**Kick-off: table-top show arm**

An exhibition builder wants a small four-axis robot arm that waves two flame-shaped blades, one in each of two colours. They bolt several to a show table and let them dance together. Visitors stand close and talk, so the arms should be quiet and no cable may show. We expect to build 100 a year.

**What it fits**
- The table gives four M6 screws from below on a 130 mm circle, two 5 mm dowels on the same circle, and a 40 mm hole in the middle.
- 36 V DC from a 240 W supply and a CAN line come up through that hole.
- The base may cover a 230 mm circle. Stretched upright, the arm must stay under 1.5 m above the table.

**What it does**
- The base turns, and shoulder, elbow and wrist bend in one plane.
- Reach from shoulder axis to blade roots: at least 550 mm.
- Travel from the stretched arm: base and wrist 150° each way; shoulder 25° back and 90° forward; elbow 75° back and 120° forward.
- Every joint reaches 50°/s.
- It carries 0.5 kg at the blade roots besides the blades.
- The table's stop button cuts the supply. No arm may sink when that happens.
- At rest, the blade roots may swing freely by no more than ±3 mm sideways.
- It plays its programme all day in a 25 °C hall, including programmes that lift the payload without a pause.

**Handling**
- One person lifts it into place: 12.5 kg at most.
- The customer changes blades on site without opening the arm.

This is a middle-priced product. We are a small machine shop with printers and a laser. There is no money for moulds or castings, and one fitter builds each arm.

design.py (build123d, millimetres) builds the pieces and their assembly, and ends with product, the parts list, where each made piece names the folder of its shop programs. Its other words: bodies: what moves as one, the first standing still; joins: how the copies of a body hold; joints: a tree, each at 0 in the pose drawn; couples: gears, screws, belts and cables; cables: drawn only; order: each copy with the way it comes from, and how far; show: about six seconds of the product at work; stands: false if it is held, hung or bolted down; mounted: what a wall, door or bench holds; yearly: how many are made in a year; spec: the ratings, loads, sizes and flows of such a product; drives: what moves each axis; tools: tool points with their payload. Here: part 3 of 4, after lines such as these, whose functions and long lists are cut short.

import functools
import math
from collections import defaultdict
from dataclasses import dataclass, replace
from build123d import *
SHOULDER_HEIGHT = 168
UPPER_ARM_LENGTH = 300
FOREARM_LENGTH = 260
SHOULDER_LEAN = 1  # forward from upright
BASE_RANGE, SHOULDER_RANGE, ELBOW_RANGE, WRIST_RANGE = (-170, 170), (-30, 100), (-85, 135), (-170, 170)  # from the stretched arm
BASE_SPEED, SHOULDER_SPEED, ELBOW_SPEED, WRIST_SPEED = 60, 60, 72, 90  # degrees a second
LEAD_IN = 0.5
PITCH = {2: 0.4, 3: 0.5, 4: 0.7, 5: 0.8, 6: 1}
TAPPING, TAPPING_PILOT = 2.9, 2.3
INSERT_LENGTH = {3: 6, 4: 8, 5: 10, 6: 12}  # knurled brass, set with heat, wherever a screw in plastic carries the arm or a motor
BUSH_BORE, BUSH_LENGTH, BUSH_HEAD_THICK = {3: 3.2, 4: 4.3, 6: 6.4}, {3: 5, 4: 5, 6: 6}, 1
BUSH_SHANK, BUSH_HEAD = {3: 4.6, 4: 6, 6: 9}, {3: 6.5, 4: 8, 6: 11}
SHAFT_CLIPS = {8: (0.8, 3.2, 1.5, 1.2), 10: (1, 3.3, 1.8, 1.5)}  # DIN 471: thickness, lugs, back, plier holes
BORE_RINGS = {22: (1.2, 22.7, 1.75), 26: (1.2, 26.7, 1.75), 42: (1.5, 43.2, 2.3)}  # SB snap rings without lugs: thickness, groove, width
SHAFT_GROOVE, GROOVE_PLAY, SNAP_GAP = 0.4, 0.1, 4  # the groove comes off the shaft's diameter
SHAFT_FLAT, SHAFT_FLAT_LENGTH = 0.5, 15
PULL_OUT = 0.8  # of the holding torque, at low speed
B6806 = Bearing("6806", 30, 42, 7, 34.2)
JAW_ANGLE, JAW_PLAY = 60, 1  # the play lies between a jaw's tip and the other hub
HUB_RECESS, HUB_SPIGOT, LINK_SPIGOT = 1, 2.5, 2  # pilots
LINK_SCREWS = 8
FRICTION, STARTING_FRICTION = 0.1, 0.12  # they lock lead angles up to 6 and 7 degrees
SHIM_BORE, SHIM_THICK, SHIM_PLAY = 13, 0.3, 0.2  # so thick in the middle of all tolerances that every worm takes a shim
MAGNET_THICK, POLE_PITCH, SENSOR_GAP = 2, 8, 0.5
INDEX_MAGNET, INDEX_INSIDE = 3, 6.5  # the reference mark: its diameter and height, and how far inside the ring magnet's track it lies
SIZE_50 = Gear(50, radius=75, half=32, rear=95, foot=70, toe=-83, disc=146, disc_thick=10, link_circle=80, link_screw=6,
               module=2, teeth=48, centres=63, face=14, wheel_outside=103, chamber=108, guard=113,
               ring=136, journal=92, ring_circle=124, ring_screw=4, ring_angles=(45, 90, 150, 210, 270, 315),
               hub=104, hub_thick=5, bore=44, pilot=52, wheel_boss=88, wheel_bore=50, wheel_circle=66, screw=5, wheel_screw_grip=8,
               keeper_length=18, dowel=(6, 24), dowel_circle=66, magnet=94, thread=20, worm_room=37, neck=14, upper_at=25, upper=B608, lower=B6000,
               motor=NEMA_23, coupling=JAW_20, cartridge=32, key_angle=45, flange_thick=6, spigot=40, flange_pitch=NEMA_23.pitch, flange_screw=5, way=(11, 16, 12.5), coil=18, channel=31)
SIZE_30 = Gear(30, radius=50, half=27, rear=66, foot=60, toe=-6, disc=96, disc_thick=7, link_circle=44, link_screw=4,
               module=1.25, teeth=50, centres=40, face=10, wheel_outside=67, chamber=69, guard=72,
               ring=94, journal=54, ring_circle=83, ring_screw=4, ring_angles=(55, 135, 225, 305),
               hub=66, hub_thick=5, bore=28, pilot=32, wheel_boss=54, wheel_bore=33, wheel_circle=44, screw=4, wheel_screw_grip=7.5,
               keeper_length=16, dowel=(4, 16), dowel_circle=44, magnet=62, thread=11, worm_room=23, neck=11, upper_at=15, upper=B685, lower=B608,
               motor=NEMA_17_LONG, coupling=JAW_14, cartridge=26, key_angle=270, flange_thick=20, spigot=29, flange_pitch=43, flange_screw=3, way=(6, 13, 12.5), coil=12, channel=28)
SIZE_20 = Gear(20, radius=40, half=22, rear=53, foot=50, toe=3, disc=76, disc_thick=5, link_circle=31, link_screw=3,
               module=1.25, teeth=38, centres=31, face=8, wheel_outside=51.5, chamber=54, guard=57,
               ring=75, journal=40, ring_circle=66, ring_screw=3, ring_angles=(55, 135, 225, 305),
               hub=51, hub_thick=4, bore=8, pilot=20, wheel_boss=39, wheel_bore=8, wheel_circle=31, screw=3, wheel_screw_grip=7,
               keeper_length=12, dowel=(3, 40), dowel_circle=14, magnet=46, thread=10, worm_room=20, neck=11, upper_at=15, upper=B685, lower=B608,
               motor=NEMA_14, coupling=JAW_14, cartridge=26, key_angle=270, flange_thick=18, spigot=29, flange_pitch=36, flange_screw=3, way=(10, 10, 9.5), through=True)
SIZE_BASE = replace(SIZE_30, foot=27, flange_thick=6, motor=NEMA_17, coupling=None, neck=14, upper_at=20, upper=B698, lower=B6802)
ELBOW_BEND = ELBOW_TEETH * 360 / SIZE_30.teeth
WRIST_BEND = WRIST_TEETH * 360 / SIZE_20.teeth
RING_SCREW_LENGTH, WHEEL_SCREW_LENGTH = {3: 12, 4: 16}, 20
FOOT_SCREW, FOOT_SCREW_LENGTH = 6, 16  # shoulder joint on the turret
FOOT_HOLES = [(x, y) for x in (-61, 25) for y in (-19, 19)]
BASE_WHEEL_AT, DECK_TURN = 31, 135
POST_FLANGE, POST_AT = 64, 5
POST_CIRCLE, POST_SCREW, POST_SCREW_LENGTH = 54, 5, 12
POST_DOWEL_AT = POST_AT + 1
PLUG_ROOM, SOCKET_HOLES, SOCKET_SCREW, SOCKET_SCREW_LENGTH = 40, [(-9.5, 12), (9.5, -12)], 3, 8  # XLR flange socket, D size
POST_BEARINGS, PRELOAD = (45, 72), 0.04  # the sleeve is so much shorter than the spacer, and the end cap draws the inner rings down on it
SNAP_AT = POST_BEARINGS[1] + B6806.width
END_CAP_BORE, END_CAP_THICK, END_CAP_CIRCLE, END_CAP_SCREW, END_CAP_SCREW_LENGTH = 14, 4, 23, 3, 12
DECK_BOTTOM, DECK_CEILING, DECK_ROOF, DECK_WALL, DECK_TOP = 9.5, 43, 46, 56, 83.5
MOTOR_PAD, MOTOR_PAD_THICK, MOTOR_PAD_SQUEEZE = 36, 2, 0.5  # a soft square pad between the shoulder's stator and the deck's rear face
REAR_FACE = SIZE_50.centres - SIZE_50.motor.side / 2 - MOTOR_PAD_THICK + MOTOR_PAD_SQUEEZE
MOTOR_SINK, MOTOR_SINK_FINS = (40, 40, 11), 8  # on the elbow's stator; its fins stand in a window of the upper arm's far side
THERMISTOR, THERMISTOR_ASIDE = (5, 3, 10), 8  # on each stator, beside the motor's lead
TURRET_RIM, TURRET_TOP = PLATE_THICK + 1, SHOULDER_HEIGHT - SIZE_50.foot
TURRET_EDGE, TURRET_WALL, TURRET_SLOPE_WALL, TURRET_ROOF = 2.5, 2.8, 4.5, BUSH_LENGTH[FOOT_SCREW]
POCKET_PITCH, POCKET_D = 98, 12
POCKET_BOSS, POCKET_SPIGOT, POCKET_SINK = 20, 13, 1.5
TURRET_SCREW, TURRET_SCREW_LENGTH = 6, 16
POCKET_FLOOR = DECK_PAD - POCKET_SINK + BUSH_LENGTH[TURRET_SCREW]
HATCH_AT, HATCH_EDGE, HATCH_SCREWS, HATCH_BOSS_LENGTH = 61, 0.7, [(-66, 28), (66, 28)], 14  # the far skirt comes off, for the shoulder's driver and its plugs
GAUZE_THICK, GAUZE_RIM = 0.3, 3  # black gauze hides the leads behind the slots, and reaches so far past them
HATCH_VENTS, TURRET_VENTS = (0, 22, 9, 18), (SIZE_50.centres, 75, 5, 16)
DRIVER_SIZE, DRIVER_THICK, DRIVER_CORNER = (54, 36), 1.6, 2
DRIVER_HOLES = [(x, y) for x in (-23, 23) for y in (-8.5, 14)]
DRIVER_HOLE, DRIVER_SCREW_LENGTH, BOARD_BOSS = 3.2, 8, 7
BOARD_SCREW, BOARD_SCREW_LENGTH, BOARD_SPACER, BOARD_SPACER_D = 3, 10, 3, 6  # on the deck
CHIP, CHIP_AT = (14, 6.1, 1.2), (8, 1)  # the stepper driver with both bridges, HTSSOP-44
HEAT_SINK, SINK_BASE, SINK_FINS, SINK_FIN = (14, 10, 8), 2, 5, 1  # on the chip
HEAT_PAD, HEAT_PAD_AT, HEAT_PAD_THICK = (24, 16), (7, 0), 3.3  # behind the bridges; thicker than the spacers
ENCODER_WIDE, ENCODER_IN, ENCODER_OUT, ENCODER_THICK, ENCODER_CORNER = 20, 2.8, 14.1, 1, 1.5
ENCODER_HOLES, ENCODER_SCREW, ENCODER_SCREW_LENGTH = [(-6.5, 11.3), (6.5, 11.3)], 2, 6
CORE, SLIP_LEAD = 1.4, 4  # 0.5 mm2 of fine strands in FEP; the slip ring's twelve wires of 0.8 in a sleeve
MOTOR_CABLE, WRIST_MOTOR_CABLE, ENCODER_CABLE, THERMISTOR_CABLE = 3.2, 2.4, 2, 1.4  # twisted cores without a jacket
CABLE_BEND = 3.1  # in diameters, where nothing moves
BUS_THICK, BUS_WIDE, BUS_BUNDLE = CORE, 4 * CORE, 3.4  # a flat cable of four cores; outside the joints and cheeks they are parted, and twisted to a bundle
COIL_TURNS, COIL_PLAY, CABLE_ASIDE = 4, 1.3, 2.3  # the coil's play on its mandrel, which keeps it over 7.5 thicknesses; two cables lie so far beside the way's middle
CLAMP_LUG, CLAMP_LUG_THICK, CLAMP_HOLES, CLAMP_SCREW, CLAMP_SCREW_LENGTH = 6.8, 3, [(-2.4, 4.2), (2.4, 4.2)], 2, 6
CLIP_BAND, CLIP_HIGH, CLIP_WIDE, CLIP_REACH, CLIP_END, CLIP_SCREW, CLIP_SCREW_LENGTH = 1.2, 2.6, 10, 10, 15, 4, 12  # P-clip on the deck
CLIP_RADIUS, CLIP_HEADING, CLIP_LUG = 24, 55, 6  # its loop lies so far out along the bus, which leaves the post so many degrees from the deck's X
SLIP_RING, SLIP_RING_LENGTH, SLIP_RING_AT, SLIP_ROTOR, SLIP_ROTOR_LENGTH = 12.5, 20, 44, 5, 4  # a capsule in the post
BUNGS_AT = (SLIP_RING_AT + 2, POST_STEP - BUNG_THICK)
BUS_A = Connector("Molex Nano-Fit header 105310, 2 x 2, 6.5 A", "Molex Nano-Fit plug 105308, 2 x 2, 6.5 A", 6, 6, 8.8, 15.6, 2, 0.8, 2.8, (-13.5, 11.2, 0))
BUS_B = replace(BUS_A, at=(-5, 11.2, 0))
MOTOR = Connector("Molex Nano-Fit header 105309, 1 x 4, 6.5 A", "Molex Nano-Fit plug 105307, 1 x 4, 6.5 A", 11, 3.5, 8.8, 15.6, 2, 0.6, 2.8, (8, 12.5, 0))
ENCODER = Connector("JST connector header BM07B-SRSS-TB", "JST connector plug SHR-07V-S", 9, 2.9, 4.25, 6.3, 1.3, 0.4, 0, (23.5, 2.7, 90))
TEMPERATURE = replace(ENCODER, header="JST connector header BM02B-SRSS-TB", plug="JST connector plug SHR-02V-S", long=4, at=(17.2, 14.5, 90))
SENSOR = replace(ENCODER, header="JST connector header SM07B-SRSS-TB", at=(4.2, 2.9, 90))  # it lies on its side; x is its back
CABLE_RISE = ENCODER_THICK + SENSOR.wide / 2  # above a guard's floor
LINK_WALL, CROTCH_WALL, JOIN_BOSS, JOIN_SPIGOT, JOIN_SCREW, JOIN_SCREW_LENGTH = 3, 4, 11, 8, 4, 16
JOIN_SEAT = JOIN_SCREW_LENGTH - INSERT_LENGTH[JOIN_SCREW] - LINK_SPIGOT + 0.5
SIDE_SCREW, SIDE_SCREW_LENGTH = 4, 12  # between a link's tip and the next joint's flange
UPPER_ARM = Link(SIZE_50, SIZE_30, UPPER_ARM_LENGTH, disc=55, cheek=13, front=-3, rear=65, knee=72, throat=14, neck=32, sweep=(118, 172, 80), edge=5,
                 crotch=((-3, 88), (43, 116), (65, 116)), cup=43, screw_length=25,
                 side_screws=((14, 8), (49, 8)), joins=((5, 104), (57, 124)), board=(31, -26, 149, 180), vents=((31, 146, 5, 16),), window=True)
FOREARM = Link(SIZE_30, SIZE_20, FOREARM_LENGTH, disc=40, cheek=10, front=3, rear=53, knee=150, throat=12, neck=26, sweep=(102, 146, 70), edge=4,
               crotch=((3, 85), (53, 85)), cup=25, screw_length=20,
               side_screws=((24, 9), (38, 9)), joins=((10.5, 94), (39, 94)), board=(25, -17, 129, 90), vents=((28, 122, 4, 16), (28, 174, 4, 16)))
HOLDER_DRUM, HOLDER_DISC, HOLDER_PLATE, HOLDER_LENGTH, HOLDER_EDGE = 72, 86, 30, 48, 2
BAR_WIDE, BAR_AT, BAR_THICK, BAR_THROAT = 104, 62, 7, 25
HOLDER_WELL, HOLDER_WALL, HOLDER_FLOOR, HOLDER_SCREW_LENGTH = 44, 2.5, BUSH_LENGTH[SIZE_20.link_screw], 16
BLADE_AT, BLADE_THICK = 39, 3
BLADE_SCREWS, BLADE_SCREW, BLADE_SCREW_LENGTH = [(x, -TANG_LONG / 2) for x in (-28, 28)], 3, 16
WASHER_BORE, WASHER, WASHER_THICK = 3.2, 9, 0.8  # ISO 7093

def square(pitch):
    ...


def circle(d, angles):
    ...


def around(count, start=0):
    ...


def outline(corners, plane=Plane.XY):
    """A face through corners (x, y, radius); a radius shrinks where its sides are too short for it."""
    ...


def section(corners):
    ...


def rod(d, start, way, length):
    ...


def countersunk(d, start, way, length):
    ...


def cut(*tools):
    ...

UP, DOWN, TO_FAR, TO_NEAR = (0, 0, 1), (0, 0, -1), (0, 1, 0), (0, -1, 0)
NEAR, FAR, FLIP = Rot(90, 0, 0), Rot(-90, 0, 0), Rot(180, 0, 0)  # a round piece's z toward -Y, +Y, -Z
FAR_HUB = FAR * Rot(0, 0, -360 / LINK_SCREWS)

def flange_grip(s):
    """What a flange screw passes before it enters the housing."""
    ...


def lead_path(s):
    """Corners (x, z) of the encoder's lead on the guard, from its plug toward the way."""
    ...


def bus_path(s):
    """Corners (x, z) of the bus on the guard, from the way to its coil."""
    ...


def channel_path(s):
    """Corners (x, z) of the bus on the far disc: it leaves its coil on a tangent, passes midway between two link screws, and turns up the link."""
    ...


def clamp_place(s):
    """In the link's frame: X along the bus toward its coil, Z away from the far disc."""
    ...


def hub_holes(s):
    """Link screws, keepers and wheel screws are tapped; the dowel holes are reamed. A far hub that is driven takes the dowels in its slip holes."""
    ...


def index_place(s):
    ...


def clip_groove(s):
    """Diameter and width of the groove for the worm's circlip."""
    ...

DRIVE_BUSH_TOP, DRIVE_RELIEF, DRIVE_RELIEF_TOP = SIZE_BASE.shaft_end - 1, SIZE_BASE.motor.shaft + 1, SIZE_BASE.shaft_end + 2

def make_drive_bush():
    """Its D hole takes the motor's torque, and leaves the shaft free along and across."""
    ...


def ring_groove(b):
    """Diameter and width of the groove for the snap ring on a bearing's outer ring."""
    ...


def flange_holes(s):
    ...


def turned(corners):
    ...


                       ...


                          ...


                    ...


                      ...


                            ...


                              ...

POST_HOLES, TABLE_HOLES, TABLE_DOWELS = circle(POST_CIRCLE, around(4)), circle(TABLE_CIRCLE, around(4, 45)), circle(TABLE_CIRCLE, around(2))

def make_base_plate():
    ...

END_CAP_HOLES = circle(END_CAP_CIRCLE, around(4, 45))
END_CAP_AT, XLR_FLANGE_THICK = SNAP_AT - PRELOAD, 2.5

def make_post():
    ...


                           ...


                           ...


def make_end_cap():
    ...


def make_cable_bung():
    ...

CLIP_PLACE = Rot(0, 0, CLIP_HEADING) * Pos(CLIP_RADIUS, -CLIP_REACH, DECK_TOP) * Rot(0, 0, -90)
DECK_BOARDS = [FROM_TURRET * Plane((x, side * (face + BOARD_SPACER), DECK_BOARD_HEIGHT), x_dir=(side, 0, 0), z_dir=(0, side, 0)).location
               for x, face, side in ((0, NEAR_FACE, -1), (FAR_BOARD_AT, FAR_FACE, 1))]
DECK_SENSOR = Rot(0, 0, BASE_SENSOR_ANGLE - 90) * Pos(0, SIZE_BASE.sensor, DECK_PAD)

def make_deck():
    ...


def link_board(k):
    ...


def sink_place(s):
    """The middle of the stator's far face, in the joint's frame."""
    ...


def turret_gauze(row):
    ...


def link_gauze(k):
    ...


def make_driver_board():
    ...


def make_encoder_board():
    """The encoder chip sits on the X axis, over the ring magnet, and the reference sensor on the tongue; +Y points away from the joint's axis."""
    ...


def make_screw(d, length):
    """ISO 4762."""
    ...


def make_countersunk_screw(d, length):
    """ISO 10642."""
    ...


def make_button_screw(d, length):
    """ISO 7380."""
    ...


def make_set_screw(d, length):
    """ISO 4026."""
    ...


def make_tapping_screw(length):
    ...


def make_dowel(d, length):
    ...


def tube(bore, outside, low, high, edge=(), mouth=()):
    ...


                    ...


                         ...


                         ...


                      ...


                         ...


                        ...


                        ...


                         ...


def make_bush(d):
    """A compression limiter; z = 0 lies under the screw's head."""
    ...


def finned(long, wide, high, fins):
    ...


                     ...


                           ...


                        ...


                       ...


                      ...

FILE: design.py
def make_motor_heat_sink(): return finned(*MOTOR_SINK, MOTOR_SINK_FINS)


def jaws(c, count):
    """Wedges of the coupling, seen along its axis."""
    sides = lambda a: (a - JAW_ANGLE / 2, a + JAW_ANGLE / 2)
    return [outline([*circle(c.bore + 2, sides(a))[::-1], *circle(2 * c.outside, sides(a))]) for a in around(count, 45)]

def make_coupling_hub(c):
    """z = 0 lies at the root of its jaws; its set screw stands on +Y."""
    with BuildPart() as hub:
        extrude(jaws(c, 2), c.gap - JAW_PLAY, dir=UP)
        Cylinder(c.outside / 2, 2 * c.gap, mode=Mode.INTERSECT)
        add(tube(c.bore, c.outside, -c.hub, 0))
        cut(rod(c.screw[0], (0, 0, -c.hub / 2), TO_FAR, c.outside))
    return hub.part


def make_coupling_spider(c):
    with BuildPart() as spider:
        Cylinder(c.outside / 2, c.gap - 2 * JAW_PLAY)
        extrude(jaws(c, 4), c.gap, both=True, mode=Mode.SUBTRACT)
    return spider.part


def motor_block(m, top, tall, notched=True):
    with BuildPart() as block:
        with Locations((0, 0, top - tall / 2)):
            Box(m.side, m.side, tall)
        chamfer(block.edges().filter_by(Axis.Z), m.corner)
        for a in around(4, 45) if m.notch and notched else ():
            with Locations(Rot(0, 0, a) * Pos(m.pitch / math.sqrt(2), 0, top - tall / 2)):
                Cylinder(m.notch, tall, mode=Mode.SUBTRACT)
                Box(m.side, 2 * m.notch, tall, align=(Align.MIN, Align.CENTER, Align.CENTER), mode=Mode.SUBTRACT)
    return block.part


def lead_exit(m):
    return 0, -m.side / 2, 0.6 * m.rear - m.length


def make_motor_caps(m):
    with BuildPart() as caps:
        add([motor_block(m, 0, m.front, False), motor_block(m, m.rear - m.length, m.rear), rod(m.pilot, (0, 0, 0), UP, m.boss)])
        cut(rod(m.shaft + 0.2, (0, 0, m.boss), DOWN, m.boss + m.front - 1), *(rod(m.screw + 0.1 * bool(m.notch), (x, y, 0), DOWN, m.deep) for x, y in square(m.pitch)))
        with Locations(lead_exit(m)):
            Box(7, 4, MOTOR_CABLE + 0.2, mode=Mode.SUBTRACT)
    return caps.part


def make_motor_stator(m):
    return motor_block(m, -m.front, m.length - m.front - m.rear)


def make_motor_shaft(m):
    with BuildPart() as shaft:
        revolve(section([(0, 1.2 - m.front), (m.shaft / 2, 1.2 - m.front), (m.shaft / 2, m.out, 0.06 * m.shaft), (0, m.out)]), Axis.Z)
        with Locations((0, m.shaft / 2 - SHAFT_FLAT, m.out)):
            Box(m.shaft, m.shaft, SHAFT_FLAT_LENGTH, align=(Align.CENTER, Align.MIN, Align.MAX), mode=Mode.SUBTRACT)
    return shaft.part


def make_snap_ring(d):
    thick, groove, wide = BORE_RINGS[d]
    with BuildPart() as ring:
        with BuildSketch():
            Circle(groove / 2)
            Circle(groove / 2 - wide, mode=Mode.SUBTRACT)
            Rectangle(SNAP_GAP, groove, align=(Align.CENTER, Align.MAX), mode=Mode.SUBTRACT)
        extrude(amount=thick)
    return ring.part


def make_shaft_circlip(d):
    (thick, lug, back, hole), inner = SHAFT_CLIPS[d], (d - SHAFT_GROOVE) / 2
    gap, across = 1.5 * hole, 1.75 * hole
    with BuildPart() as ring:
        with BuildSketch():
            with Locations((0, 0.2 * back)):
                Circle(inner + 0.8 * back)
            Rectangle(gap + 4 * hole, inner + lug, align=(Align.CENTER, Align.MAX))
            Circle(inner + lug, mode=Mode.INTERSECT)
            Circle(inner, mode=Mode.SUBTRACT)
            Rectangle(gap, d + lug, align=(Align.CENTER, Align.MAX), mode=Mode.SUBTRACT)
            with Locations(*[(side * across, -math.sqrt((inner + lug - hole) ** 2 - across**2)) for side in (1, -1)]):
                Circle(hole / 2, mode=Mode.SUBTRACT)
        extrude(amount=thick)
    return ring.part


def make_cable_clip():
    """A nylon P-clip, closed: the cable runs along Y above the origin, the screw stands on +X."""
    r, bend = (SLIP_LEAD + CLIP_BAND) / 2, 1 + CLIP_BAND / 2
    loop, leg = r + CLIP_BAND / 2, CLIP_HIGH - CLIP_BAND / 2
    fall = math.asin((loop - leg - bend) / (r + bend))
    x, angle = (r + bend) * math.cos(fall), math.degrees(fall)
    with BuildPart() as clip:
        with BuildLine(Plane.XZ) as path:
            Line((CLIP_END, CLIP_BAND / 2), (0, CLIP_BAND / 2))
            CenterArc((0, loop), r, -90, -270 - angle)
            CenterArc((x, leg + bend), bend, 180 - angle, 90 + angle)
            Line((x, leg), (CLIP_END, leg))
        with BuildSketch(Plane((CLIP_END, 0, CLIP_BAND / 2), x_dir=TO_FAR, z_dir=(-1, 0, 0))):
            Rectangle(CLIP_WIDE, CLIP_BAND)
        sweep(path=path.line)
        with Locations((CLIP_REACH, 0)):
            Hole(CLIP_SCREW / 2 + 0.2)
        fillet(clip.edges().filter_by(Axis.Z).group_by(Axis.X)[-1], 0.4 * CLIP_WIDE)
    return clip.part


def make_header(c):
    """A shroud with two slots that key the plug."""
    with BuildPart() as header:
        Box(c.long, c.wide, c.high, align=(Align.CENTER, Align.CENTER, Align.MIN))
        cut(make_plug(c, 0))
    return header.part


def make_plug(c, tight=0.04):
    with BuildPart(mode=Mode.PRIVATE) as plug:
        with BuildSketch(Plane.XY.offset(c.floor)):
            Rectangle(c.long - 2 * c.wall + tight, c.wide - 2 * c.wall + tight)
            with Locations(*[(side * (c.long / 2 - 3 * c.wall), c.wall - c.wide / 2) for side in (1, -1)]):
                Rectangle(c.wall, 2 * c.wall)
        extrude(amount=c.mated - c.floor)
        if c.latch:
            with BuildSketch(Plane.XY.offset(c.high)):
                Rectangle(c.long, c.wide)
                Rectangle(c.latch, c.wide / 2 + c.latch, align=(Align.CENTER, Align.MIN))
            extrude(amount=c.mated - c.high)
    return plug.part


XLR_FLANGE, XLR_CORNER, XLR_BARREL, XLR_DEEP, XLR_INSIDE, XLR_INSERT, XLR_PIN, XLR_CUPS = (26, 31), 3.5, 23.6, 19, 19.3, 4, 1.6, 4
XLR_PINS = circle(8, (15, 165, 235, 305))


def make_socket_shell():
    """z = 0 lies on the post; the plug comes from +Z, and its own latch drops into a slot beside the key."""
    with BuildPart() as shell:
        with BuildSketch():
            RectangleRounded(*XLR_FLANGE, XLR_CORNER)
        extrude(amount=XLR_FLANGE_THICK)
        add(rod(XLR_BARREL, (0, 0, 0), DOWN, XLR_DEEP))
        Hole(XLR_INSIDE / 2)
        with Locations((0, XLR_INSIDE / 2, XLR_FLANGE_THICK)):
            Box(3, 2, XLR_DEEP - XLR_INSERT, align=(Align.CENTER, Align.CENTER, Align.MAX), mode=Mode.SUBTRACT)
        cut(*(countersunk(SOCKET_SCREW, (x, y, XLR_FLANGE_THICK), DOWN, XLR_FLANGE_THICK) for x, y in SOCKET_HOLES))
    return shell.part


def make_socket_insert():
    with BuildPart() as insert:
        add(rod(XLR_INSIDE + 0.04, (0, 0, -XLR_DEEP), UP, XLR_INSERT))
        with Locations(*XLR_PINS):
            Hole(XLR_PIN / 2 - 0.01)
    return insert.part


def make_socket_pins():
    with BuildPart() as pins:
        add([rod(XLR_PIN, (x, y, -XLR_DEEP - XLR_CUPS), UP, XLR_DEEP + XLR_CUPS - 5) for x, y in XLR_PINS])
    return pins.part


def make_slip_ring_housing():
    r, rotor, top = SLIP_RING / 2, SLIP_ROTOR / 2 + 0.05, SLIP_RING_LENGTH
    return turned([(0, 0), (r, 0, LEAD_IN), (r, top, LEAD_IN), (rotor, top), (rotor, top - 2), (rotor + 1, top - 2), (rotor + 1, 2), (0, 2)])


def make_slip_ring_rotor():
    r, rings, top = SLIP_ROTOR / 2, SLIP_RING_LENGTH - 2.05, SLIP_RING_LENGTH + SLIP_ROTOR_LENGTH
    return turned([(0, 2.05), (r + 1, 2.05), (r + 1, rings), (r, rings), (r, top, 0.3), (0, top)])


# ================================================================ where each copy goes
TABLE = Location()
DECK = Rot(0, 0, DECK_TURN)
DECK_CLIP = DECK * CLIP_PLACE
BASE = DECK * Pos(0, 0, BASE_WHEEL_AT) * Rot(90, 0, 0)
SHOULDER = Pos(0, 0, SHOULDER_HEIGHT)
UPPER = SHOULDER * Rot(0, -SHOULDER_LEAN, 0)
ELBOW = UPPER * Pos(0, 0, UPPER_ARM_LENGTH)
FORE = ELBOW * Rot(0, -ELBOW_BEND, 0)
WRIST = FORE * Pos(0, 0, FOREARM_LENGTH)
TOOL = WRIST * Rot(0, -WRIST_BEND, 0)

PLACES, BODIES, BOUGHT, SHAPES, LEADS, STATORS = defaultdict(list), defaultdict(list), {}, {}, {}, {}
JOINS, JOINTS, COUPLES, DRIVES = [], [], [], []


def point(frame, *p):
    return [round(v, 4) for v in (frame * Pos(*p)).position]


def heading(frame, way):
    return [round(v, 6) for v in (frame * Pos(*way)).position - frame.position]


def put(piece, body, *places):
    """Places copies of a piece on a body, and gives their names."""
    first = len(PLACES[piece]) + 1
    PLACES[piece] += places
    names = [f"{piece}-{first + k}" for k in range(len(places))]
    BODIES[body] += names
    return names


def buy(piece, entry, shape, body, *places):
    BOUGHT[piece], SHAPES[piece] = entry, shape
    return put(piece, body, *places)


def step(copies, frame, way, travel):
    return {"put": copies, "from": heading(frame, way), "travel": travel}


def join(a, b, how="press"):
    JOINS.extend([x, b[0], how] for x in a)


FASTENERS = {"Screw": ("ISO4762 M{}x{}", make_screw), "Countersunk screw": ("ISO10642 M{}x{}", make_countersunk_screw), "Set screw": ("ISO4026 M{}x{}", make_set_screw),
             "Button screw": ("ISO7380 M{}x{}", make_button_screw), "Tapping screw": ("TAPPING {}x{}", lambda d, length: make_tapping_screw(length)), "Dowel": ("ISO2338 {}x{}", make_dowel)}


def fasten(kind, d, length, body, frame, spots, z=0):
    """Fasteners that stand on the frame's plane z, heads toward +z, and the step that puts them in."""
    standard, make = FASTENERS[kind]
    name = standard.format(d, length)
    copies = buy(f"{kind} {name.split()[1]}", {"bought": name} | ({"finish": "zinc steel"} if kind == "Screw" else {}), functools.partial(make, d, length), body, *(frame * Pos(x, y, z) for x, y in spots))
    return step(copies, frame, UP, length + 2)


def bushes(d, body, frame, spots, z, printed):
    """The step that presses compression limiters into a printed piece."""
    entry = {"bought": f"headed compression limiter M{d}, {BUSH_SHANK[d]} x {BUSH_LENGTH[d]}, head {BUSH_HEAD[d]}, knurled", "material": "steel", "finish": "blackened steel",
             "grams": round(7.85e-3 * math.pi / 4 * ((BUSH_SHANK[d] ** 2 - BUSH_BORE[d] ** 2) * BUSH_LENGTH[d] + (BUSH_HEAD[d] ** 2 - BUSH_SHANK[d] ** 2) * BUSH_HEAD_THICK), 2)}
    copies = buy(f"Bush M{d}", entry, functools.partial(make_bush, d), body, *(frame * Pos(x, y, z) for x, y in spots))
    join(copies, printed)
    return step(copies, frame, UP, 60)


def inserts(d, body, frame, spots, z, plastic):
    """The step that sets knurled brass inserts in plastic, with heat."""
    copies = buy(f"Insert M{d}", {"bought": f"INSERT M{d}x{INSERT_LENGTH[d]}"}, functools.partial(make_insert, d), body, *(frame * Pos(x, y, z) for x, y in spots))
    join(copies, plastic)
    return step(copies, frame, UP, 20)


SPRING_STEEL = {"material": "spring steel", "finish": "blackened spring steel"}


def snap_ring(b, body, place, seat):
    (thick, groove, wide), slot = BORE_RINGS[b.outside], ring_groove(b)[1]
    entry = {"bought": f"bore circlip, snap ring SB {b.outside} x {thick}, groove {groove} x {slot}", "grams": round(7.85e-3 * (math.pi * (groove - wide) - SNAP_GAP) * wide * thick, 1)}
    ring = buy("Bore circlip" + ("" if b is B6806 else f" {b.outside}"), SPRING_STEEL | entry, functools.partial(make_snap_ring, b.outside), body, place)
    join(ring, seat, "snap")
    return ring


def ball_bearing(b, place, outer_body, inner_body, preload=0):
    entry = {"bought": f"BEARING {b.name}"}
    if b is B6806:
        entry = {"bought": "thin section bearing 30 x 42 x 7, radial, 2.9 kN", "material": "bearing steel", "finish": "ground steel", "grams": 12.5}
    return (buy(f"Bearing {b.name} outer ring", entry, functools.partial(make_outer_ring, b), outer_body, place),
            buy(f"Bearing {b.name} inner ring", entry, functools.partial(make_inner_ring, b), inner_body, place * Pos(0, 0, -preload)))


def coupled_worm(name, s, frame, spun, body, c):
    """The steps that build an arm joint's worm into its cartridge, and couple the motor to it."""
    k, b, rotor, down = s.coupling, s.lower, f"{name} worm", lambda copies, travel=60: step(copies, frame, DOWN, travel)
    (groove, slot), thick, (screw, length) = clip_groove(s), SHAFT_CLIPS[b.bore][0], k.screw
    ring = snap_ring(b, body, frame * Pos(s.centres, 0, s.lower_at) * FLIP, c["flange"])
    clip = buy(f"Shaft circlip {b.bore}", SPRING_STEEL | {"bought": f"shaft circlip DIN 471 {b.bore} x {thick}, groove {groove:g} x {slot:g}", "grams": 0.43 if b.bore > 8 else 0.24, "flexible": True},
               functools.partial(make_shaft_circlip, b.bore), rotor, spun * Pos(0, 0, s.lower_at - thick))
    thread = [{"male": False, "d": screw, "pitch": PITCH[screw], "from": [0, k.bore / 2, -k.hub / 2], "to": [0, k.outside / 2, -k.hub / 2]}]
    sold = f"backlash-free jaw coupling {k.outside}, bores {k.bore}, spider 98 Shore A, {k.torque} N m"
    entry = {"bought": sold, "material": "aluminium", "finish": "aluminium", "grams": k.grams[0], "threads": thread}
    places = spun * Pos(0, 0, s.shaft_end), spun * Pos(0, 0, s.worm_end) * Rot(0, 180, 0)
    hubs = buy(f"Coupling hub {k.outside}", entry, functools.partial(make_coupling_hub, k), rotor, *places)
    entry = {"bought": sold, "material": "TPU", "finish": "#c0281e plastic", "grams": k.grams[1]}
    spider = buy(f"Coupling spider {k.outside}", entry, functools.partial(make_coupling_spider, k), rotor, spun * Pos(0, 0, s.shaft_end + k.gap / 2))
    screws = [fasten("Set screw", screw, length, rotor, place * Pos(0, 0, -k.hub / 2) * FAR, [(0, 0)], k.bore / 2 - SHAFT_FLAT + length) | {"travel": 30} for place in places]
    join(c["lower"][0], c["flange"])
    join(c["upper"][1], c["worm"])
    join(clip, c["worm"], "snap")
    return [{"group": rotor, "steps": [{"put": c["worm"]}, step(sum(c["upper"], []), frame, UP, 20)]},
            {"group": f"{name} motor", "steps": [c["motor"], step(hubs[:1], frame, UP, 30), screws[0], step(spider, frame, UP, 20)]},
            {"group": f"{name} worm unit", "steps": [{"put": c["flange"]}, down(sum(c["lower"], [])), down(ring), step([f"@{rotor}"], frame, UP, 40), down(clip), down(hubs[1:]), screws[1],
                                                     down([f"@{name} motor"]), *c["motor screws"]]}]


def worm_drive(name, s, frame, angle, body, flange_piece, worm_piece, lead_turn):
    """Motor, flange, worm and its bearings in a joint's frame: the copies by what they are, and the steps that build them up."""
    m, rotor, axis = s.motor, f"{name} worm", frame * Pos(s.centres, 0, 0)
    spun, motor, label = axis * Rot(0, 0, -angle * s.teeth), axis * Pos(0, 0, s.motor_at) * Rot(0, 0, lead_turn), name.capitalize() + " motor"
    sold = f"NEMA stepper motor {m.frame}, {int(m.side)} x {m.length}, D shaft {m.shaft}, {m.torque} N m"
    threads = [] if m.notch else [{"male": False, "d": m.screw, "pitch": PITCH[m.screw], "from": [x, y, 0], "to": [x, y, -m.deep]} for x, y in square(m.pitch)]
    LEADS[name] = motor * Pos(lead_exit(m)) * NEAR
    c = {"caps": buy(f"{label} caps", {"bought": sold, "material": "die-cast aluminium", "finish": "aluminium", "grams": m.grams[0], "threads": threads}, functools.partial(make_motor_caps, m), body, motor),
         "stator": buy(f"{label} stator", {"bought": sold, "material": "laminated steel", "finish": "black paint", "grams": m.grams[1]}, functools.partial(make_motor_stator, m), body, motor),
         "shaft": buy(f"{label} shaft", {"bought": sold, "material": "stainless steel 303", "finish": "ground steel", "grams": m.grams[2]}, functools.partial(make_motor_shaft, m), rotor, spun * Pos(0, 0, s.motor_at)),
         "flange": put(flange_piece, body, axis * Pos(0, 0, -s.foot)), "worm": put(worm_piece, rotor, spun),
         "lower": ball_bearing(s.lower, axis * Pos(0, 0, s.lower_at), body, rotor), "upper": ball_bearing(s.upper, axis * Pos(0, 0, s.upper_shoulder), body, rotor)}
    STATORS[name] = c["stator"], motor * Pos(THERMISTOR_ASIDE, -(m.side + THERMISTOR[1]) / 2, m.rear - m.length + 2)
    c["motor"] = {"put": c["caps"] + c["stator"] + c["shaft"]}
    c["motor screws"] = [] if m.notch else [fasten("Screw", m.screw, s.motor_screw_length, body, axis, square(m.pitch), s.motor_screw_seat - s.foot) | {"travel": 30}]
    c["flange screws"] = fasten("Screw", s.flange_screw, s.flange_screw_length, body, axis * FLIP, [(x, -y) for x, y in flange_holes(s)], s.foot + flange_grip(s)) | {"travel": m.length + 30}
    c["screwed in"] = {"lead": s.lead, "at": point(axis, 0, 0, 0)}
    if s.coupling:
        c["groups"] = coupled_worm(name, s, frame, spun, body, c)
    else:
        bush = put("Drive bush", rotor, spun * Pos(0, 0, DRIVE_BUSH_TOP))
        join(bush, c["worm"])
        c["groups"] = [{"group": f"{name} motor", "steps": [c["motor"], step(c["flange"], frame, UP, 40), *c["motor screws"]]},
                       {"group": rotor, "steps": [{"put": c["worm"]}, step(bush, frame, DOWN, 30), step(sum(c["lower"], []), frame, DOWN, 20)]}]
    join(c["lower"][1], c["worm"])
    JOINTS.append({"name": rotor, "type": "hinge", "on": body, "moves": rotor, "at": point(axis, 0, 0, 0), "axis": heading(frame, UP)})
    return c


def thermistor(name, body, way=TO_NEAR):
    """The step that bonds a sensor on a motor's stator, with a heat-conducting epoxy. Its lead leaves toward the motor's rear."""
    stator, place = STATORS[name]
    entry = {"bought": "surface temperature sensor, NTC thermistor 10k in an aluminium shoe {} x {} x {}, 150 C".format(*THERMISTOR), "material": "aluminium", "finish": "aluminium", "grams": 0.4}
    sensor = buy("Thermistor", entry, make_thermistor, body, place)
    join(sensor, stator, "glue")
    return step(sensor, place, way, 40)


def motor_sink(name, s, frame, body):
    """The step that bonds a heat sink on a motor's stator, with a heat-conducting epoxy."""
    entry = {"bought": "aluminium heat sink {} x {} x {}".format(*MOTOR_SINK), "material": "aluminium", "finish": "#1e1e20 anodised", "grams": 16}
    sink = buy("Motor heat sink", entry, make_motor_heat_sink, body, frame * sink_place(s))
    join(sink, STATORS[name][0], "glue")
    return step(sink, frame, TO_FAR, 40)


def vent_gauze(label, shape, body, frame, printed, way):
    """The step that sticks gauze behind the vents of a printed piece."""
    entry = {"bought": f"black nylon gauze {GAUZE_THICK}, self-adhesive, cut to size", "material": "PA6", "finish": "black plastic", "grams": 0.2, "flexible": True}
    piece = buy(f"{label} gauze", entry, shape, body, frame)
    join(piece, printed, "glue")
    return step(piece, frame, way, 120)


def worm_wheel(s, frame, body, carrier, dowel_at):
    """The wheel with its dowels, screws and magnets, on a hub or on the post; the frame's z points to the carrier."""
    dowels = fasten("Dowel", *s.dowel, body, frame, hub_holes(s)["dowel"][1], dowel_at) | {"from": heading(frame, DOWN)}
    wheel_copy = put(f"Worm wheel {s.size}", body, frame)
    screws = fasten("Screw", s.screw, WHEEL_SCREW_LENGTH, body, frame * FLIP, [(x, -y) for x, y in hub_holes(s)["wheel"][1]], -s.wheel_seat) | {"travel": 45}
    entry = {"bought": f"encoder ring magnet {s.magnet} x {s.wheel_boss} x {MAGNET_THICK}, {s.poles} poles on its face, nylon-bonded neodymium", "material": "bonded neodymium", "finish": "dark grey plastic",
             "grams": round(5e-3 * math.pi / 4 * (s.magnet**2 - s.wheel_boss**2) * MAGNET_THICK, 1)}
    magnet = buy(f"Ring magnet {s.size}", entry, functools.partial(make_ring_magnet, s), body, frame * Pos(0, 0, -s.magnet_at))
    index = buy("Index magnet", {"bought": f"MAGNET {INDEX_MAGNET}x{INDEX_MAGNET}"}, make_index_magnet, body, frame * Pos(index_place(s)))
    join(dowels["put"], carrier)
    join(magnet + index, wheel_copy)
    return wheel_copy, [dowels, step(wheel_copy, frame, DOWN, 80), screws, step(magnet, frame, DOWN, 70), step(index, frame, DOWN, 70)]


def mouth(c, board):
    """A connector's frame on its board: z is the way the plug comes out."""
    x, y, turn = c.at
    if c is SENSOR:
        return board * Pos(x, y, CABLE_RISE) * Rot(0, 90, 0) * Rot(0, 0, turn)
    return board * Pos(x, y, DRIVER_THICK) * Rot(0, 0, turn)


def connect(label, c, board, place, body, plug_label=None):
    """The steps that solder a header on, and that push its plug in."""
    entry, grams = {"material": "PA66 with tinned contacts", "finish": "black plastic" if c.latch else "#f0ece0 plastic"}, round(c.long * c.wide * c.high / 1000, 2)
    fitted = ", with a resistor of 120 ohms across the CAN pair" if plug_label == "Terminator" else ""
    header = buy(f"{label} socket", entry | {"bought": c.header, "grams": grams}, functools.partial(make_header, c), body, mouth(c, place))
    plug = buy(f"{plug_label or label} plug", entry | {"bought": c.plug + fitted, "grams": grams}, functools.partial(make_plug, c), body, mouth(c, place))
    join(header, board, "solder")
    join(plug, header)  # it latches
    return step(header, place, UP, 10), step(plug, mouth(c, place), UP, c.mated)


def encoder(place, body, way=UP):
    board = put("Encoder board", body, place)
    return [{"group": board[0], "steps": [{"put": board}, *connect("Sensor", SENSOR, board, place, body, "Encoder")]}, step([f"@{board[0]}"], place, way, 40),
            fasten("Screw", ENCODER_SCREW, ENCODER_SCREW_LENGTH, body, place, ENCODER_HOLES, ENCODER_THICK)]


def driver(place, body, deck=None, last=False):
    """The steps that mount a driver board, on printed bosses or over a heat pad on the deck, and those that plug in bus, bus, motor, encoder and thermistor."""
    board = put("Driver board", body, place)
    headers, plugs = zip(connect("Bus", BUS_A, board, place, body, "Terminator" if last else None), connect("Bus", BUS_B, board, place, body),
                         connect("Motor", MOTOR, board, place, body), connect("Encoder", ENCODER, board, place, body), connect("Thermistor", TEMPERATURE, board, place, body))
    entry = {"bought": "stepper driver chip DRV8462DDW, 65 V, 5 A, HTSSOP-44", "material": "epoxy on a copper frame", "finish": "black plastic", "grams": 0.25}
    chip = buy("Driver chip", entry, make_driver_chip, body, place * Pos(*CHIP_AT, DRIVER_THICK))
    entry = {"bought": "aluminium heat sink {} x {} x {}, with thermal adhesive tape".format(*HEAT_SINK), "material": "aluminium", "finish": "#1e1e20 anodised", "grams": 1.6}
    sink = buy("Heat sink", entry, make_heat_sink, body, place * Pos(*CHIP_AT, DRIVER_THICK + CHIP[2]))
    join(chip, board, "solder")
    join(sink, chip, "glue")
    steps = [{"group": board[0], "steps": [{"put": board}, step(chip, place, UP, 20), *headers, step(sink, place, UP, 20)]}]
    if not deck:
        return [*steps, step([f"@{board[0]}"], place, UP, 90), fasten("Tapping screw", TAPPING, DRIVER_SCREW_LENGTH, body, place, DRIVER_HOLES, DRIVER_THICK)], plugs
    entry = {"bought": f"thermal gap pad {HEAT_PAD[0]} x {HEAT_PAD[1]} x {HEAT_PAD_THICK}, 3 W/mK, self-adhesive", "material": "silicone", "finish": "light grey rubber", "grams": 3.5}
    pad = buy("Heat pad", entry, make_heat_pad, body, place * Pos(*HEAT_PAD_AT, -BOARD_SPACER))
    entry = {"bought": f"aluminium round spacer M{BOARD_SCREW} x {BOARD_SPACER}, plain, outside {BOARD_SPACER_D}", "material": "aluminium", "finish": "aluminium", "grams": 0.16}
    spacers = buy("Board spacer", entry, make_board_spacer, body, *(place * Pos(x, y, -BOARD_SPACER) for x, y in DRIVER_HOLES))
    join(pad, deck, "glue")
    return [*steps, step(pad, place, UP, 40), step(spacers, place, UP, 40), step([f"@{board[0]}"], place, UP, 40),
            fasten("Screw", BOARD_SCREW, BOARD_SCREW_LENGTH, body, place, DRIVER_HOLES, DRIVER_THICK)], plugs


def driven_axis(name, s, frame, way, limits, angle, fixed, moving, drive, wheel_copy, speed):
    """Rated is at top speed; peak is from rest."""
    JOINTS.append({"name": name, "type": "hinge", "on": fixed, "moves": moving, "at": point(frame, 0, 0, 0), "axis": heading(frame, way), "range": [round(v - angle, 1) for v in limits]})
    COUPLES.append({"follows": f"{name} worm", "drive": name, "ratio": -s.teeth, "between": drive["worm"] + wheel_copy})
    rated, peak = round(s.motor.running * s.gain(FRICTION), 1), round(PULL_OUT * s.motor.torque * s.gain(STARTING_FRICTION), 1)
    DRIVES.append({"joint": name, "by": drive["caps"] + drive["shaft"], "rated": rated, "peak": peak, "speed": speed, "brake": False})


def sensor_place(s, frame):
    return frame * Plane((-s.sensor, s.floor, 0), x_dir=DOWN, z_dir=TO_FAR).location


def worm_joint(name, s, frame, angle, limits, fixed, moving, speed, lead_turn, foot_holes=()):
    """A whole joint, built aside as a group. Its leads are laid on the guard and through the way, and the coil is slipped on its mandrel.
    The far hub, ring and disc go on over the bus's free end, which is then clamped on the disc."""
    n, out = s.size, frame * Rot(0, -angle, 0)
    box = put(f"Housing {n}", fixed, frame)
    threads = [inserts(d, fixed, frame * FLIP, [(x, -y) for x, y in spots], s.foot, box)
               for d, spots in ((s.flange_screw, [(s.centres + x, y) for x, y in s.flange_holes]), (FOOT_SCREW, foot_holes)) if spots]
    drive = worm_drive(name, s, frame, angle, fixed, f"Motor flange {n}", f"Worm {n}", lead_turn)
    near, far = out * NEAR, out * FAR_HUB
    hubs = put(f"Hub {n}", moving, near * Pos(0, 0, s.hub_at), far * Pos(0, 0, s.hub_at))
    dowel_at = -s.dowel[1] / 2 if s.through else s.disc_at - 2 - s.dowel[1]
    wheel_copy, wheel_steps = worm_wheel(s, near, moving, hubs[:1], dowel_at)
    driven_axis(name, s, frame, TO_NEAR, limits, angle, fixed, moving, drive, wheel_copy, speed)

    def slewing_ring(side, turning, end_float=0):
        return [step(put(f"Far slide ring {n}" if end_float else f"Slide ring {n}", fixed, frame * side * Pos(0, 0, s.ring_at)), turning, UP, 30),
                fasten("Countersunk screw", s.ring_screw, RING_SCREW_LENGTH[s.ring_screw], fixed, frame * side, circle(s.ring_circle, s.ring_angles), s.half),
                step(put(f"Output disc {n}", moving, turning * Pos(0, 0, s.disc_at)), turning, UP, 30),
                fasten("Countersunk screw", s.screw, s.keeper_length, moving, turning, hub_holes(s)["keeper"][1], s.link_at)]

    def bus_clamp(place):
        return [step(put("Bus clamp", moving, place), place, UP, 20), fasten("Screw", CLAMP_SCREW, CLAMP_SCREW_LENGTH, moving, place, CLAMP_HOLES, CLAMP_LUG_THICK)]

    return [*drive["groups"], {"group": f"{name} wheel unit", "steps": [{"put": hubs[:1]}] + wheel_steps},
            {"group": f"{name} joint", "steps": [{"put": box}, *threads, step([f"@{name} wheel unit"], frame, TO_NEAR, 2 * s.half + 20), *slewing_ring(NEAR, near),
                                                 step([f"@{name} worm unit"], frame, DOWN, s.foot + s.upper_at + s.upper.width + 2) | drive["screwed in"], drive["flange screws"],
                                                 step(put(f"Cable guard {n}", fixed, frame), frame, TO_FAR, 40), *encoder(sensor_place(s, frame), fixed),
                                                 step(hubs[1:], far, UP, 40), *slewing_ring(FAR, far, s.far_float), *(bus_clamp(out * clamp_place(s)) if s.coil else [])]}]


def link(label, k, frame, body, next_joint):
    """The near half goes on the output disc and takes board and next joint; the bus is pressed into the tongue, the leads are plugged in, and the far half closes over them."""
    s, halves = k.root, [put(f"{label} {side} half", body, frame) for side in ("near", "far")]
    caps = put(f"Hub cup {s.size}", body, frame * NEAR * Pos(0, 0, k.wide)), put(f"Hub cap {s.size}", body, frame * FAR * Pos(0, 0, k.wide))
    spots, fitted, screws = circle(s.link_circle, around(LINK_SCREWS)), [], []
    for half, cap, side, flip in zip(halves, caps, (NEAR, FAR), (1, -1)):
        tip = [(x, flip * (k.top - below)) for x, below in k.side_screws]
        join(cap, half, "glue")
        fitted.append([{"put": half}, bushes(s.link_screw, body, frame * side, spots, k.seat, half), bushes(SIDE_SCREW, body, frame * side, tip, k.side_seat, half), step(cap, frame * side, UP, 40)])
        screws.append([fasten("Screw", s.link_screw, k.screw_length, body, frame * side, spots, k.seat), fasten("Button screw", SIDE_SCREW, SIDE_SCREW_LENGTH, body, frame * side, tip, k.side_seat)])
    (near, far), joins, (board, plugs) = screws, [(x, -z) for x, z in k.joins], driver(frame * link_board(k), body, last=k is FOREARM)
    groups = [{"group": f"{body} tray", "steps": [*fitted[0], inserts(JOIN_SCREW, body, frame * FAR, joins, -LINK_SPIGOT, halves[0]), *board]}, {"group": f"{body} lid", "steps": [*fitted[1], vent_gauze(label, functools.partial(link_gauze, k), body, frame, halves[1], TO_NEAR)]}]
    cooling = [thermistor(next_joint, body, (-1, 0, 0)), *([motor_sink(next_joint, k.tip, frame * Pos(0, 0, k.length), body)] if k.window else [])]
    return [*groups, step([f"@{body} tray"], frame, TO_NEAR, 110), near[0], step([f"@{next_joint} joint"], frame, TO_FAR, 100), near[1], *cooling, *plugs,
            step([f"@{body} lid"], frame, TO_FAR, 80), *far,
            fasten("Screw", JOIN_SCREW, JOIN_SCREW_LENGTH, body, frame * FAR, joins, JOIN_SEAT) | {"travel": 70}]

def base_axis():
    """The steps up to the wired deck, and those that plug in the leads that come down with the turret."""
    s, socket = SIZE_BASE, DECK * Pos(0, 0, POST_AT) * FLIP
    plate, post = put("Base plate", "base", TABLE), put("Post", "base", DECK)
    xlr = "XLR connector, male flange socket of D size, 4 pins, 50 V, 10 A"
    shell = (buy("Socket shell", {"bought": xlr, "material": "zinc alloy, nickel plated", "finish": "nickel", "grams": 23}, make_socket_shell, "base", socket)
             + buy("Socket insert", {"bought": xlr, "material": "PA66", "finish": "black plastic", "grams": 1.5}, make_socket_insert, "base", socket)
             + buy("Socket pins", {"bought": xlr, "material": "brass, silver plated", "finish": "brass", "grams": 1.2}, make_socket_pins, "base", socket))
    capsule = {"bought": f"capsule slip ring {SLIP_RING} x {SLIP_RING_LENGTH}, 12 gold rings of 2 A, with leads", "material": "PC with gold contacts", "finish": "black plastic"}
    slip_ring = (buy("Slip ring housing", capsule | {"grams": 4}, make_slip_ring_housing, "base", Pos(0, 0, SLIP_RING_AT))
                 + buy("Slip ring rotor", capsule | {"grams": 1}, make_slip_ring_rotor, "turret", Pos(0, 0, SLIP_RING_AT)))
    bungs = put("Cable bung", "base", *(Pos(0, 0, z) for z in BUNGS_AT))
    wheel_copy, wheel_steps = worm_wheel(s, BASE * NEAR, "base", post, BASE_WHEEL_AT - POST_DOWEL_AT - s.dowel[1])
    deck = put("Deck", "turret", DECK)
    low, high = (ball_bearing(B6806, Pos(0, 0, z), "turret", "base", drawn) for z, drawn in zip(POST_BEARINGS, (0, PRELOAD)))
    spacer, sleeve = (put(piece, body, Pos(0, 0, POST_BEARINGS[0] + B6806.width)) for piece, body in (("Bearing spacer", "turret"), ("Bearing sleeve", "base")))
    bore_clip, cap = snap_ring(B6806, "turret", Pos(0, 0, SNAP_AT), deck), put("End cap", "base", DECK * Pos(0, 0, END_CAP_AT))
    drive = worm_drive("base", s, BASE, 0, "turret", "Base motor flange", "Base worm", 180)
    entry = {"bought": f"shim ring {SHIM_BORE} x {s.upper.outside} x {SHIM_THICK}, steel, DIN 988", "material": "steel strip, cold rolled", "finish": "steel", "grams": 0.34}
    shim = buy("Worm shim", entry, make_worm_shim, "turret", BASE * Pos(s.centres, 0, s.upper_shoulder + s.upper.width))
    driven_axis("base", s, BASE, TO_FAR, BASE_RANGE, 0, "base", "turret", drive, wheel_copy, BASE_SPEED)
    join(low[0] + high[0] + drive["upper"][0], deck)
    join(low[1] + high[1] + bungs, post)
    join(bungs, slip_ring)
    join(shell[1:2], shell[:1])
    join(shell[2:], shell[1:2])
    cable_clip = buy("Cable clip", {"bought": f"nylon P-clip {SLIP_LEAD} mm, {CLIP_WIDE} wide, M{CLIP_SCREW}, black", "material": "PA6", "finish": "black plastic", "grams": 0.55, "flexible": True},
                     make_cable_clip, "turret", DECK_CLIP * Pos(-CLIP_REACH, 0))
    (base_board, base_plugs), (shoulder_board, (bus_in, *later)) = (driver(DECK * place, "turret", deck) for place in DECK_BOARDS)
    entry = {"bought": f"thermal gap pad {MOTOR_PAD} x {MOTOR_PAD} x {MOTOR_PAD_THICK}, 3 W/mK, very soft, self-adhesive on one side", "material": "silicone", "finish": "light grey rubber", "grams": 7}
    pad = buy("Motor heat pad", entry, make_motor_heat_pad, "turret", Pos(REAR_FACE, 0, (DECK_ROOF + DECK_TOP) / 2) * Rot(0, 90, 0))
    join(pad, deck, "glue")
    up, down = (lambda copies, way=way: step(copies, TABLE, way, 90) for way in (UP, DOWN))
    return [{"group": "slip ring", "steps": [{"put": slip_ring}, up(bungs)]},
            {"group": "post", "steps": [{"put": post}, down(["@slip ring"]), down(shell), fasten("Countersunk screw", SOCKET_SCREW, SOCKET_SCREW_LENGTH, "base", socket, SOCKET_HOLES, XLR_FLANGE_THICK)]},
            *drive["groups"],
            {"group": "deck", "steps": [{"put": deck}, up(sum(low, [])), up(spacer), up(sleeve), up(sum(high, [])), up(bore_clip),
                                        step(shim, BASE, DOWN, 110), step(sum(drive["upper"], []), BASE, DOWN, 110)]},
            {"put": plate}, up(["@post"]), fasten("Countersunk screw", POST_SCREW, POST_SCREW_LENGTH, "base", DECK * FLIP, POST_HOLES), *wheel_steps, up(["@deck"]), up(cap),
            fasten("Countersunk screw", END_CAP_SCREW, END_CAP_SCREW_LENGTH, "base", DECK, END_CAP_HOLES, END_CAP_AT + END_CAP_THICK),
            step(["@base worm"], BASE, DOWN, 70) | drive["screwed in"], step(["@base motor"], BASE, DOWN, 40), drive["flange screws"], *encoder(DECK * DECK_SENSOR, "turret", TO_FAR),
            thermistor("base", "turret"), step(pad, TABLE, (1, 0, 0), 80), *base_board, *shoulder_board, *base_plugs, bus_in,
            step(cable_clip, DECK_CLIP, UP, 10), fasten("Button screw", CLIP_SCREW, CLIP_SCREW_LENGTH, "turret", DECK_CLIP, [(0, 0)], CLIP_HIGH)], later


def turret(plugs):
    """No lead ties the turret to the deck until it is screwed down: its four plugs go in through the hatch.
    It is lowered a little behind its place, and pushed forward until its spigots drop in, so that the motor squeezes the heat pad and doesn't shear it."""
    shell, hatch, spots = put("Turret", "turret", TABLE), put("Turret hatch", "turret", TABLE), [(x, -z) for x, z in HATCH_SCREWS]
    steps = [{"put": shell}, bushes(FOOT_SCREW, "turret", FLIP, FOOT_HOLES, TURRET_ROOF - TURRET_TOP, shell), bushes(TURRET_SCREW, "turret", TABLE, square(POCKET_PITCH), POCKET_FLOOR, shell),
             inserts(JOIN_SCREW, "turret", FAR, spots, HATCH_AT - LINK_SPIGOT, shell),
             vent_gauze("Turret", functools.partial(turret_gauze, TURRET_VENTS), "turret", TABLE, shell, DOWN), step(["@shoulder joint"], TABLE, UP, 100),
             fasten("Screw", FOOT_SCREW, FOOT_SCREW_LENGTH, "turret", FLIP, FOOT_HOLES, TURRET_ROOF - TURRET_TOP), thermistor("shoulder", "turret", DOWN)]
    lowered = {"put": ["@turret"], "path": [[0, 0, POCKET_SINK], [2 * MOTOR_PAD_SQUEEZE, 0, 0], [0, 0, 100]]}
    lid = [{"put": hatch}, vent_gauze("Hatch", functools.partial(turret_gauze, HATCH_VENTS), "turret", TABLE, hatch, TO_NEAR)]
    return [{"group": "hatch", "steps": lid}, {"group": "turret", "steps": steps}, lowered, fasten("Screw", TURRET_SCREW, TURRET_SCREW_LENGTH, "turret", TABLE, square(POCKET_PITCH), POCKET_FLOOR),
            *plugs, step(["@hatch"], TABLE, TO_FAR, 60), fasten("Screw", JOIN_SCREW, JOIN_SCREW_LENGTH, "turret", FAR, spots, HATCH_AT + JOIN_SEAT) | {"travel": 40}]


def blade_holder(colour, side, sign):
    face = TOOL * side * Pos(0, 0, SIZE_20.link_at)
    holder, cap = put("Blade holder", "tool", face), put("Wrist cap", "tool", face * Pos(0, 0, HOLDER_LENGTH))
    middle = sign * (SIZE_20.link_at + BLADE_AT + BLADE_THICK / 2)
    flame = put(f"{colour} blade", "tool", TOOL * NEAR * Pos(0, BAR_AT, middle - BLADE_THICK / 2))
    join(cap, holder, "snap")
    spots = circle(SIZE_20.link_circle, around(LINK_SCREWS))
    clamp, seat = put("Blade clamp", "tool", face * Pos(0, BAR_AT, BLADE_AT + BLADE_THICK)), face * Pos(0, BAR_AT, HOLDER_PLATE) * Rot(0, 180, 0)
    entry = {"bought": f"large or penny washer ISO7093 M{BLADE_SCREW}, {WASHER} x {WASHER_THICK}, zinc steel", "material": "mild steel", "finish": "zinc steel", "grams": 0.35}
    washers = buy("Large washer", entry, make_large_washer, "tool", *(seat * Pos(x, y) for x, y in BLADE_SCREWS))
    clamping = [step(clamp, TOOL, UP, 40), step(flame, TOOL, UP, 40), step(washers, seat, UP, 40), fasten("Button screw", BLADE_SCREW, BLADE_SCREW_LENGTH, "tool", seat, BLADE_SCREWS, WASHER_THICK)]
    return [{"group": f"{colour} flame", "steps": [{"put": holder}, bushes(SIZE_20.link_screw, "tool", face, spots, HOLDER_FLOOR, holder), *clamping]},
            step([f"@{colour} flame"], face, UP, 20),
            fasten("Screw", SIZE_20.link_screw, HOLDER_SCREW_LENGTH, "tool", face, spots, HOLDER_FLOOR) | {"travel": 65}, step(cap, face, UP, 20)]


BASE_STEPS, HATCH_PLUGS = base_axis()
ORDER = [*BASE_STEPS,
         *worm_joint("shoulder", SIZE_50, SHOULDER, SHOULDER_LEAN, SHOULDER_RANGE, "turret", "upper arm", SHOULDER_SPEED, 180, FOOT_HOLES), *turret(HATCH_PLUGS),
         *worm_joint("elbow", SIZE_30, ELBOW, ELBOW_BEND, ELBOW_RANGE, "upper arm", "forearm", ELBOW_SPEED, -90), *link("Upper arm", UPPER_ARM, UPPER, "upper arm", "elbow"),
         *worm_joint("wrist", SIZE_20, WRIST, WRIST_BEND, WRIST_RANGE, "forearm", "tool", WRIST_SPEED, -90), *link("Forearm", FOREARM, FORE, "forearm", "wrist"),
         *blade_holder("Yellow", NEAR, 1), *blade_holder("Orange", FAR * Rot(0, 0, 180), -1)]


# ================================================================ cables
def via(body, frame, *corners):
    return [(body, (frame * Pos(*corner)).position) for corner in corners]


def plug_end(body, c, board, out):
    """From a plug's back, straight out to the first corner."""
    return via(body, mouth(c, board), (0, 0, c.mated), (0, 0, c.mated + out))


def motor_end(body, name, out):
    return via(body, LEADS[name], (0, 0, -1.8), (0, 0, out))


def run(d, corners):
    """Straight from corner to corner, with a bend in each: body, point and heading."""
    ways = [(b - a).normalized() for (_, a), (_, b) in zip(corners, corners[1:])]
    through = [(*corners[0], ways[0])]
    for (body, corner), before, after in zip(corners[1:], ways, ways[1:]):
        reach = max(CABLE_BEND * d * math.tan(math.radians(before.get_angle(after)) / 2), 1)
        through += [(body, corner - before * reach, before), (body, corner + after * reach, after)]
    return [*through, (*corners[-1], ways[-1])]


def coil(s, frame, angle, fixed, moving):
    """The bus winds flat round the guard's mandrel, from the guard's cleat to the disc's clamp. It is set to this shape with heat."""
    steps = 8 * COIL_TURNS
    start, end = (math.atan2(z, x) for x, z in (bus_path(s)[-1], channel_path(s)[0]))
    turn, rise = start % math.tau - end - math.radians(angle) + COIL_TURNS * math.tau, s.bus_out - s.bus_at
    places = [frame * Rot(0, math.degrees(turn * n / steps - start), 0) * Pos(s.coil, s.bus_at + rise * n / steps, 0) for n in range(1, steps)]
    return [(fixed if n < steps / 2 else moving, place.position, Vector(heading(place, (0, rise, -s.coil * turn))).normalized()) for n, place in enumerate(places)]


def bus_through(s, frame, angle, fixed, moving, before, after):
    """Up the way, over the guard, through the coil in the far hub, and along the cheek's channel."""
    guarded = via(fixed, frame, *[(x, s.bus_at, z) for x, z in bus_path(s)])
    channel = via(moving, frame * Rot(0, -angle, 0), *[(x, s.bus_out, z) for x, z in channel_path(s)])
    return run(BUS_BUNDLE, before + guarded) + coil(s, frame, angle, fixed, moving) + run(BUS_THICK, channel + after[:1])[:-1] + run(BUS_BUNDLE, channel[1:] + after)[1:]


def sensor_lead(s, frame, body):
    """From the encoder's plug over the guard to the way."""
    return plug_end(body, SENSOR, sensor_place(s, frame), 0)[:1] + via(body, frame, *[(x, s.cable_at, z) for x, z in lead_path(s)])


def cable(d, finish, through):
    return {"d": d, "finish": finish, "through": [[body, [round(v, 2) for v in at], [round(v, 3) for v in way]] for body, at, way in through]}


# Corners of the free lengths, in the frame of the turret or the link, and how far each runs straight at its loose ends
ROUTES = {
    "bus to base": ([(-43, -17, 76), (-38, -36, 56), (-4, -84, 23)], 7),
    "bus to shoulder": ([(-8, -73, 32), (-2, -40, 54), (-37, -5, 71), (-33, 11, 72), (-33, 17, 69), (-35, 48, 45), (-46, 78, 36)], 16, 19),
    "bus from shoulder": ([(18, 80, 27), (30, 59, 40), (33, 37, 56), (29, 31, 66), (18, 24, 85), (13, 19, 92)], 16),
    "bus to elbow": ([(SIZE_50.channel, SIZE_50.bus_out, 121)], 31.5),
    "bus from elbow": ([(11, 12, 148)], 11.5),
    "bus to wrist": ([(SIZE_30.channel, SIZE_30.bus_out, 97)], 6.5),
    "base motor": ([(-39, -40, 49), (-33, -52, 43), (-17, -75, 25)], 13, 9.5),
    "shoulder motor": ([(26, 81, 16)], 23, 15),
    "elbow motor": ([(10, 4, 149)], 8, 10),
    "wrist motor": ([(9, 9, 150)], 7.5, 7.5),
    "base encoder": ([(-29, -46, 42), (-31, -63, 32)], 4, 5),
    "shoulder encoder": ([(7, 17, 100), (12, 25, 83), (15, 33, 63), (18, 43, 52), (20, 74, 34)], 7),
    "elbow encoder": ([(11, 17, 198), (16, 9, 166), (15, 9, 159)], 4),
    "wrist encoder": ([(9, 6, 157)], 4),
    "base thermistor": ([(-67, -29, 55), (-40, -38, 47), (-29, -73, 28)], 3, 10),
    "shoulder thermistor": ([(58, 41, 17), (59, 54, 13), (30, 72, 13)], 3, 5),
    "elbow thermistor": ([(21, -8, 154)], 12, 11),
    "wrist thermistor": ([(20, -5, 151)], 12, 5),
}


def harness():
    t, u, f = "turret", "upper arm", "forearm"
    (base, shoulder), elbow, wrist = (DECK * place for place in DECK_BOARDS), UPPER * link_board(UPPER_ARM), FORE * link_board(FOREARM)
    frames = {t: TABLE, u: UPPER, f: FORE}

    def free(name, body, c, board):
        """A route's corners, and on into a plug."""
        return via(body, frames[body], *ROUTES[name][0]) + plug_end(body, c, board, ROUTES[name][-1])[::-1]

    cups = [point(DECK * Pos(0, 0, POST_AT) * FLIP, x, y, -XLR_DEEP - XLR_CUPS) for x, y in XLR_PINS]
    cores = [run(CORE, via("base", TABLE, (x, y, z), (x, y, SLIP_RING_AT))) for x, y, z in cups]
    clip = DECK_CLIP * Pos(-CLIP_REACH, 0, CLIP_BAND + SLIP_LEAD / 2)
    rotor = via(t, TABLE, (0, 0, SLIP_RING_AT + SLIP_RING_LENGTH + SLIP_ROTOR_LENGTH)) + via(t, clip, (0, -CLIP_RADIUS, SLIP_LEAD / 2), (0, -CLIP_WIDE / 2 - 1, 0), (0, 2 * CLIP_WIDE, 0))
    bus = [(SLIP_LEAD, run(SLIP_LEAD, rotor + free("bus to base", t, BUS_A, base))),
           (BUS_BUNDLE, run(BUS_BUNDLE, plug_end(t, BUS_B, base, ROUTES["bus to shoulder"][1]) + free("bus to shoulder", t, BUS_A, shoulder))),
           (BUS_THICK, bus_through(SIZE_50, SHOULDER, SHOULDER_LEAN, t, u, plug_end(t, BUS_B, shoulder, ROUTES["bus from shoulder"][1]) + via(t, TABLE, *ROUTES["bus from shoulder"][0]),
                                   free("bus to elbow", u, BUS_A, elbow))),
           (BUS_THICK, bus_through(SIZE_30, ELBOW, ELBOW_BEND, u, f, plug_end(u, BUS_B, elbow, ROUTES["bus from elbow"][1]) + via(u, UPPER, *ROUTES["bus from elbow"][0]),
                                   free("bus to wrist", f, BUS_B, wrist)))]
    axes = {"base": (t, base), "shoulder": (t, shoulder), "elbow": (u, elbow), "wrist": (f, wrist)}
    sensors = {"base": plug_end(t, SENSOR, DECK * DECK_SENSOR, ROUTES["base encoder"][1]), "shoulder": sensor_lead(SIZE_50, SHOULDER, t),
               "elbow": sensor_lead(SIZE_30, ELBOW, u), "wrist": sensor_lead(SIZE_20, WRIST, f)}
    leads = []
    for name, (body, board) in axes.items():
        d = WRIST_MOTOR_CABLE if name == "wrist" else MOTOR_CABLE
        shoe = via(body, STATORS[name][1], (0, 0, 0), (0, 0, -ROUTES[f"{name} thermistor"][1]))
        leads += [cable(d, "black rubber", run(d, motor_end(body, name, ROUTES[f"{name} motor"][1]) + free(f"{name} motor", body, MOTOR, board))),
                  cable(ENCODER_CABLE, "blue plastic", run(ENCODER_CABLE, sensors[name] + free(f"{name} encoder", body, ENCODER, board))),
                  cable(THERMISTOR_CABLE, "white plastic", run(THERMISTOR_CABLE, shoe + free(f"{name} thermistor", body, TEMPERATURE, board)))]
    return [cable(CORE, "black rubber", c) for c in cores] + [cable(d, "dark grey rubber", c) for d, c in bus] + leads


def copies(piece, shape=None):
    shape = shape or SHAPES[piece]()
    return [place * shape for place in PLACES[piece]]


if __name__ == "__main__":
    assembly = Compound(children=[
        *copies("Base plate", make_base_plate()),  # Base plate
        *copies("Post", make_post()),  # Post
        *copies("Cable bung", make_cable_bung()),  # Cable bung
        *copies("Worm wheel 30", make_worm_wheel_30()),  # Worm wheel 30
        *copies("Deck", make_deck()),  # Deck
        *copies("Bearing spacer", make_bearing_spacer()),  # Bearing spacer
        *copies("Bearing sleeve", make_bearing_sleeve()),  # Bearing sleeve
        *copies("End cap", make_end_cap()),  # End cap
        *copies("Base motor flange", make_base_motor_flange()),  # Base motor flange
        *copies("Base worm", make_base_worm()),  # Base worm
        *copies("Drive bush", make_drive_bush()),  # Drive bush
        *copies("Driver board", make_driver_board()),  # Driver board
        *copies("Encoder board", make_encoder_board()),  # Encoder board
        *copies("Housing 50", make_housing_50()),  # Housing 50
        *copies("Motor flange 50", make_motor_flange_50()),  # Motor flange 50
        *copies("Worm 50", make_worm_50()),  # Worm 50
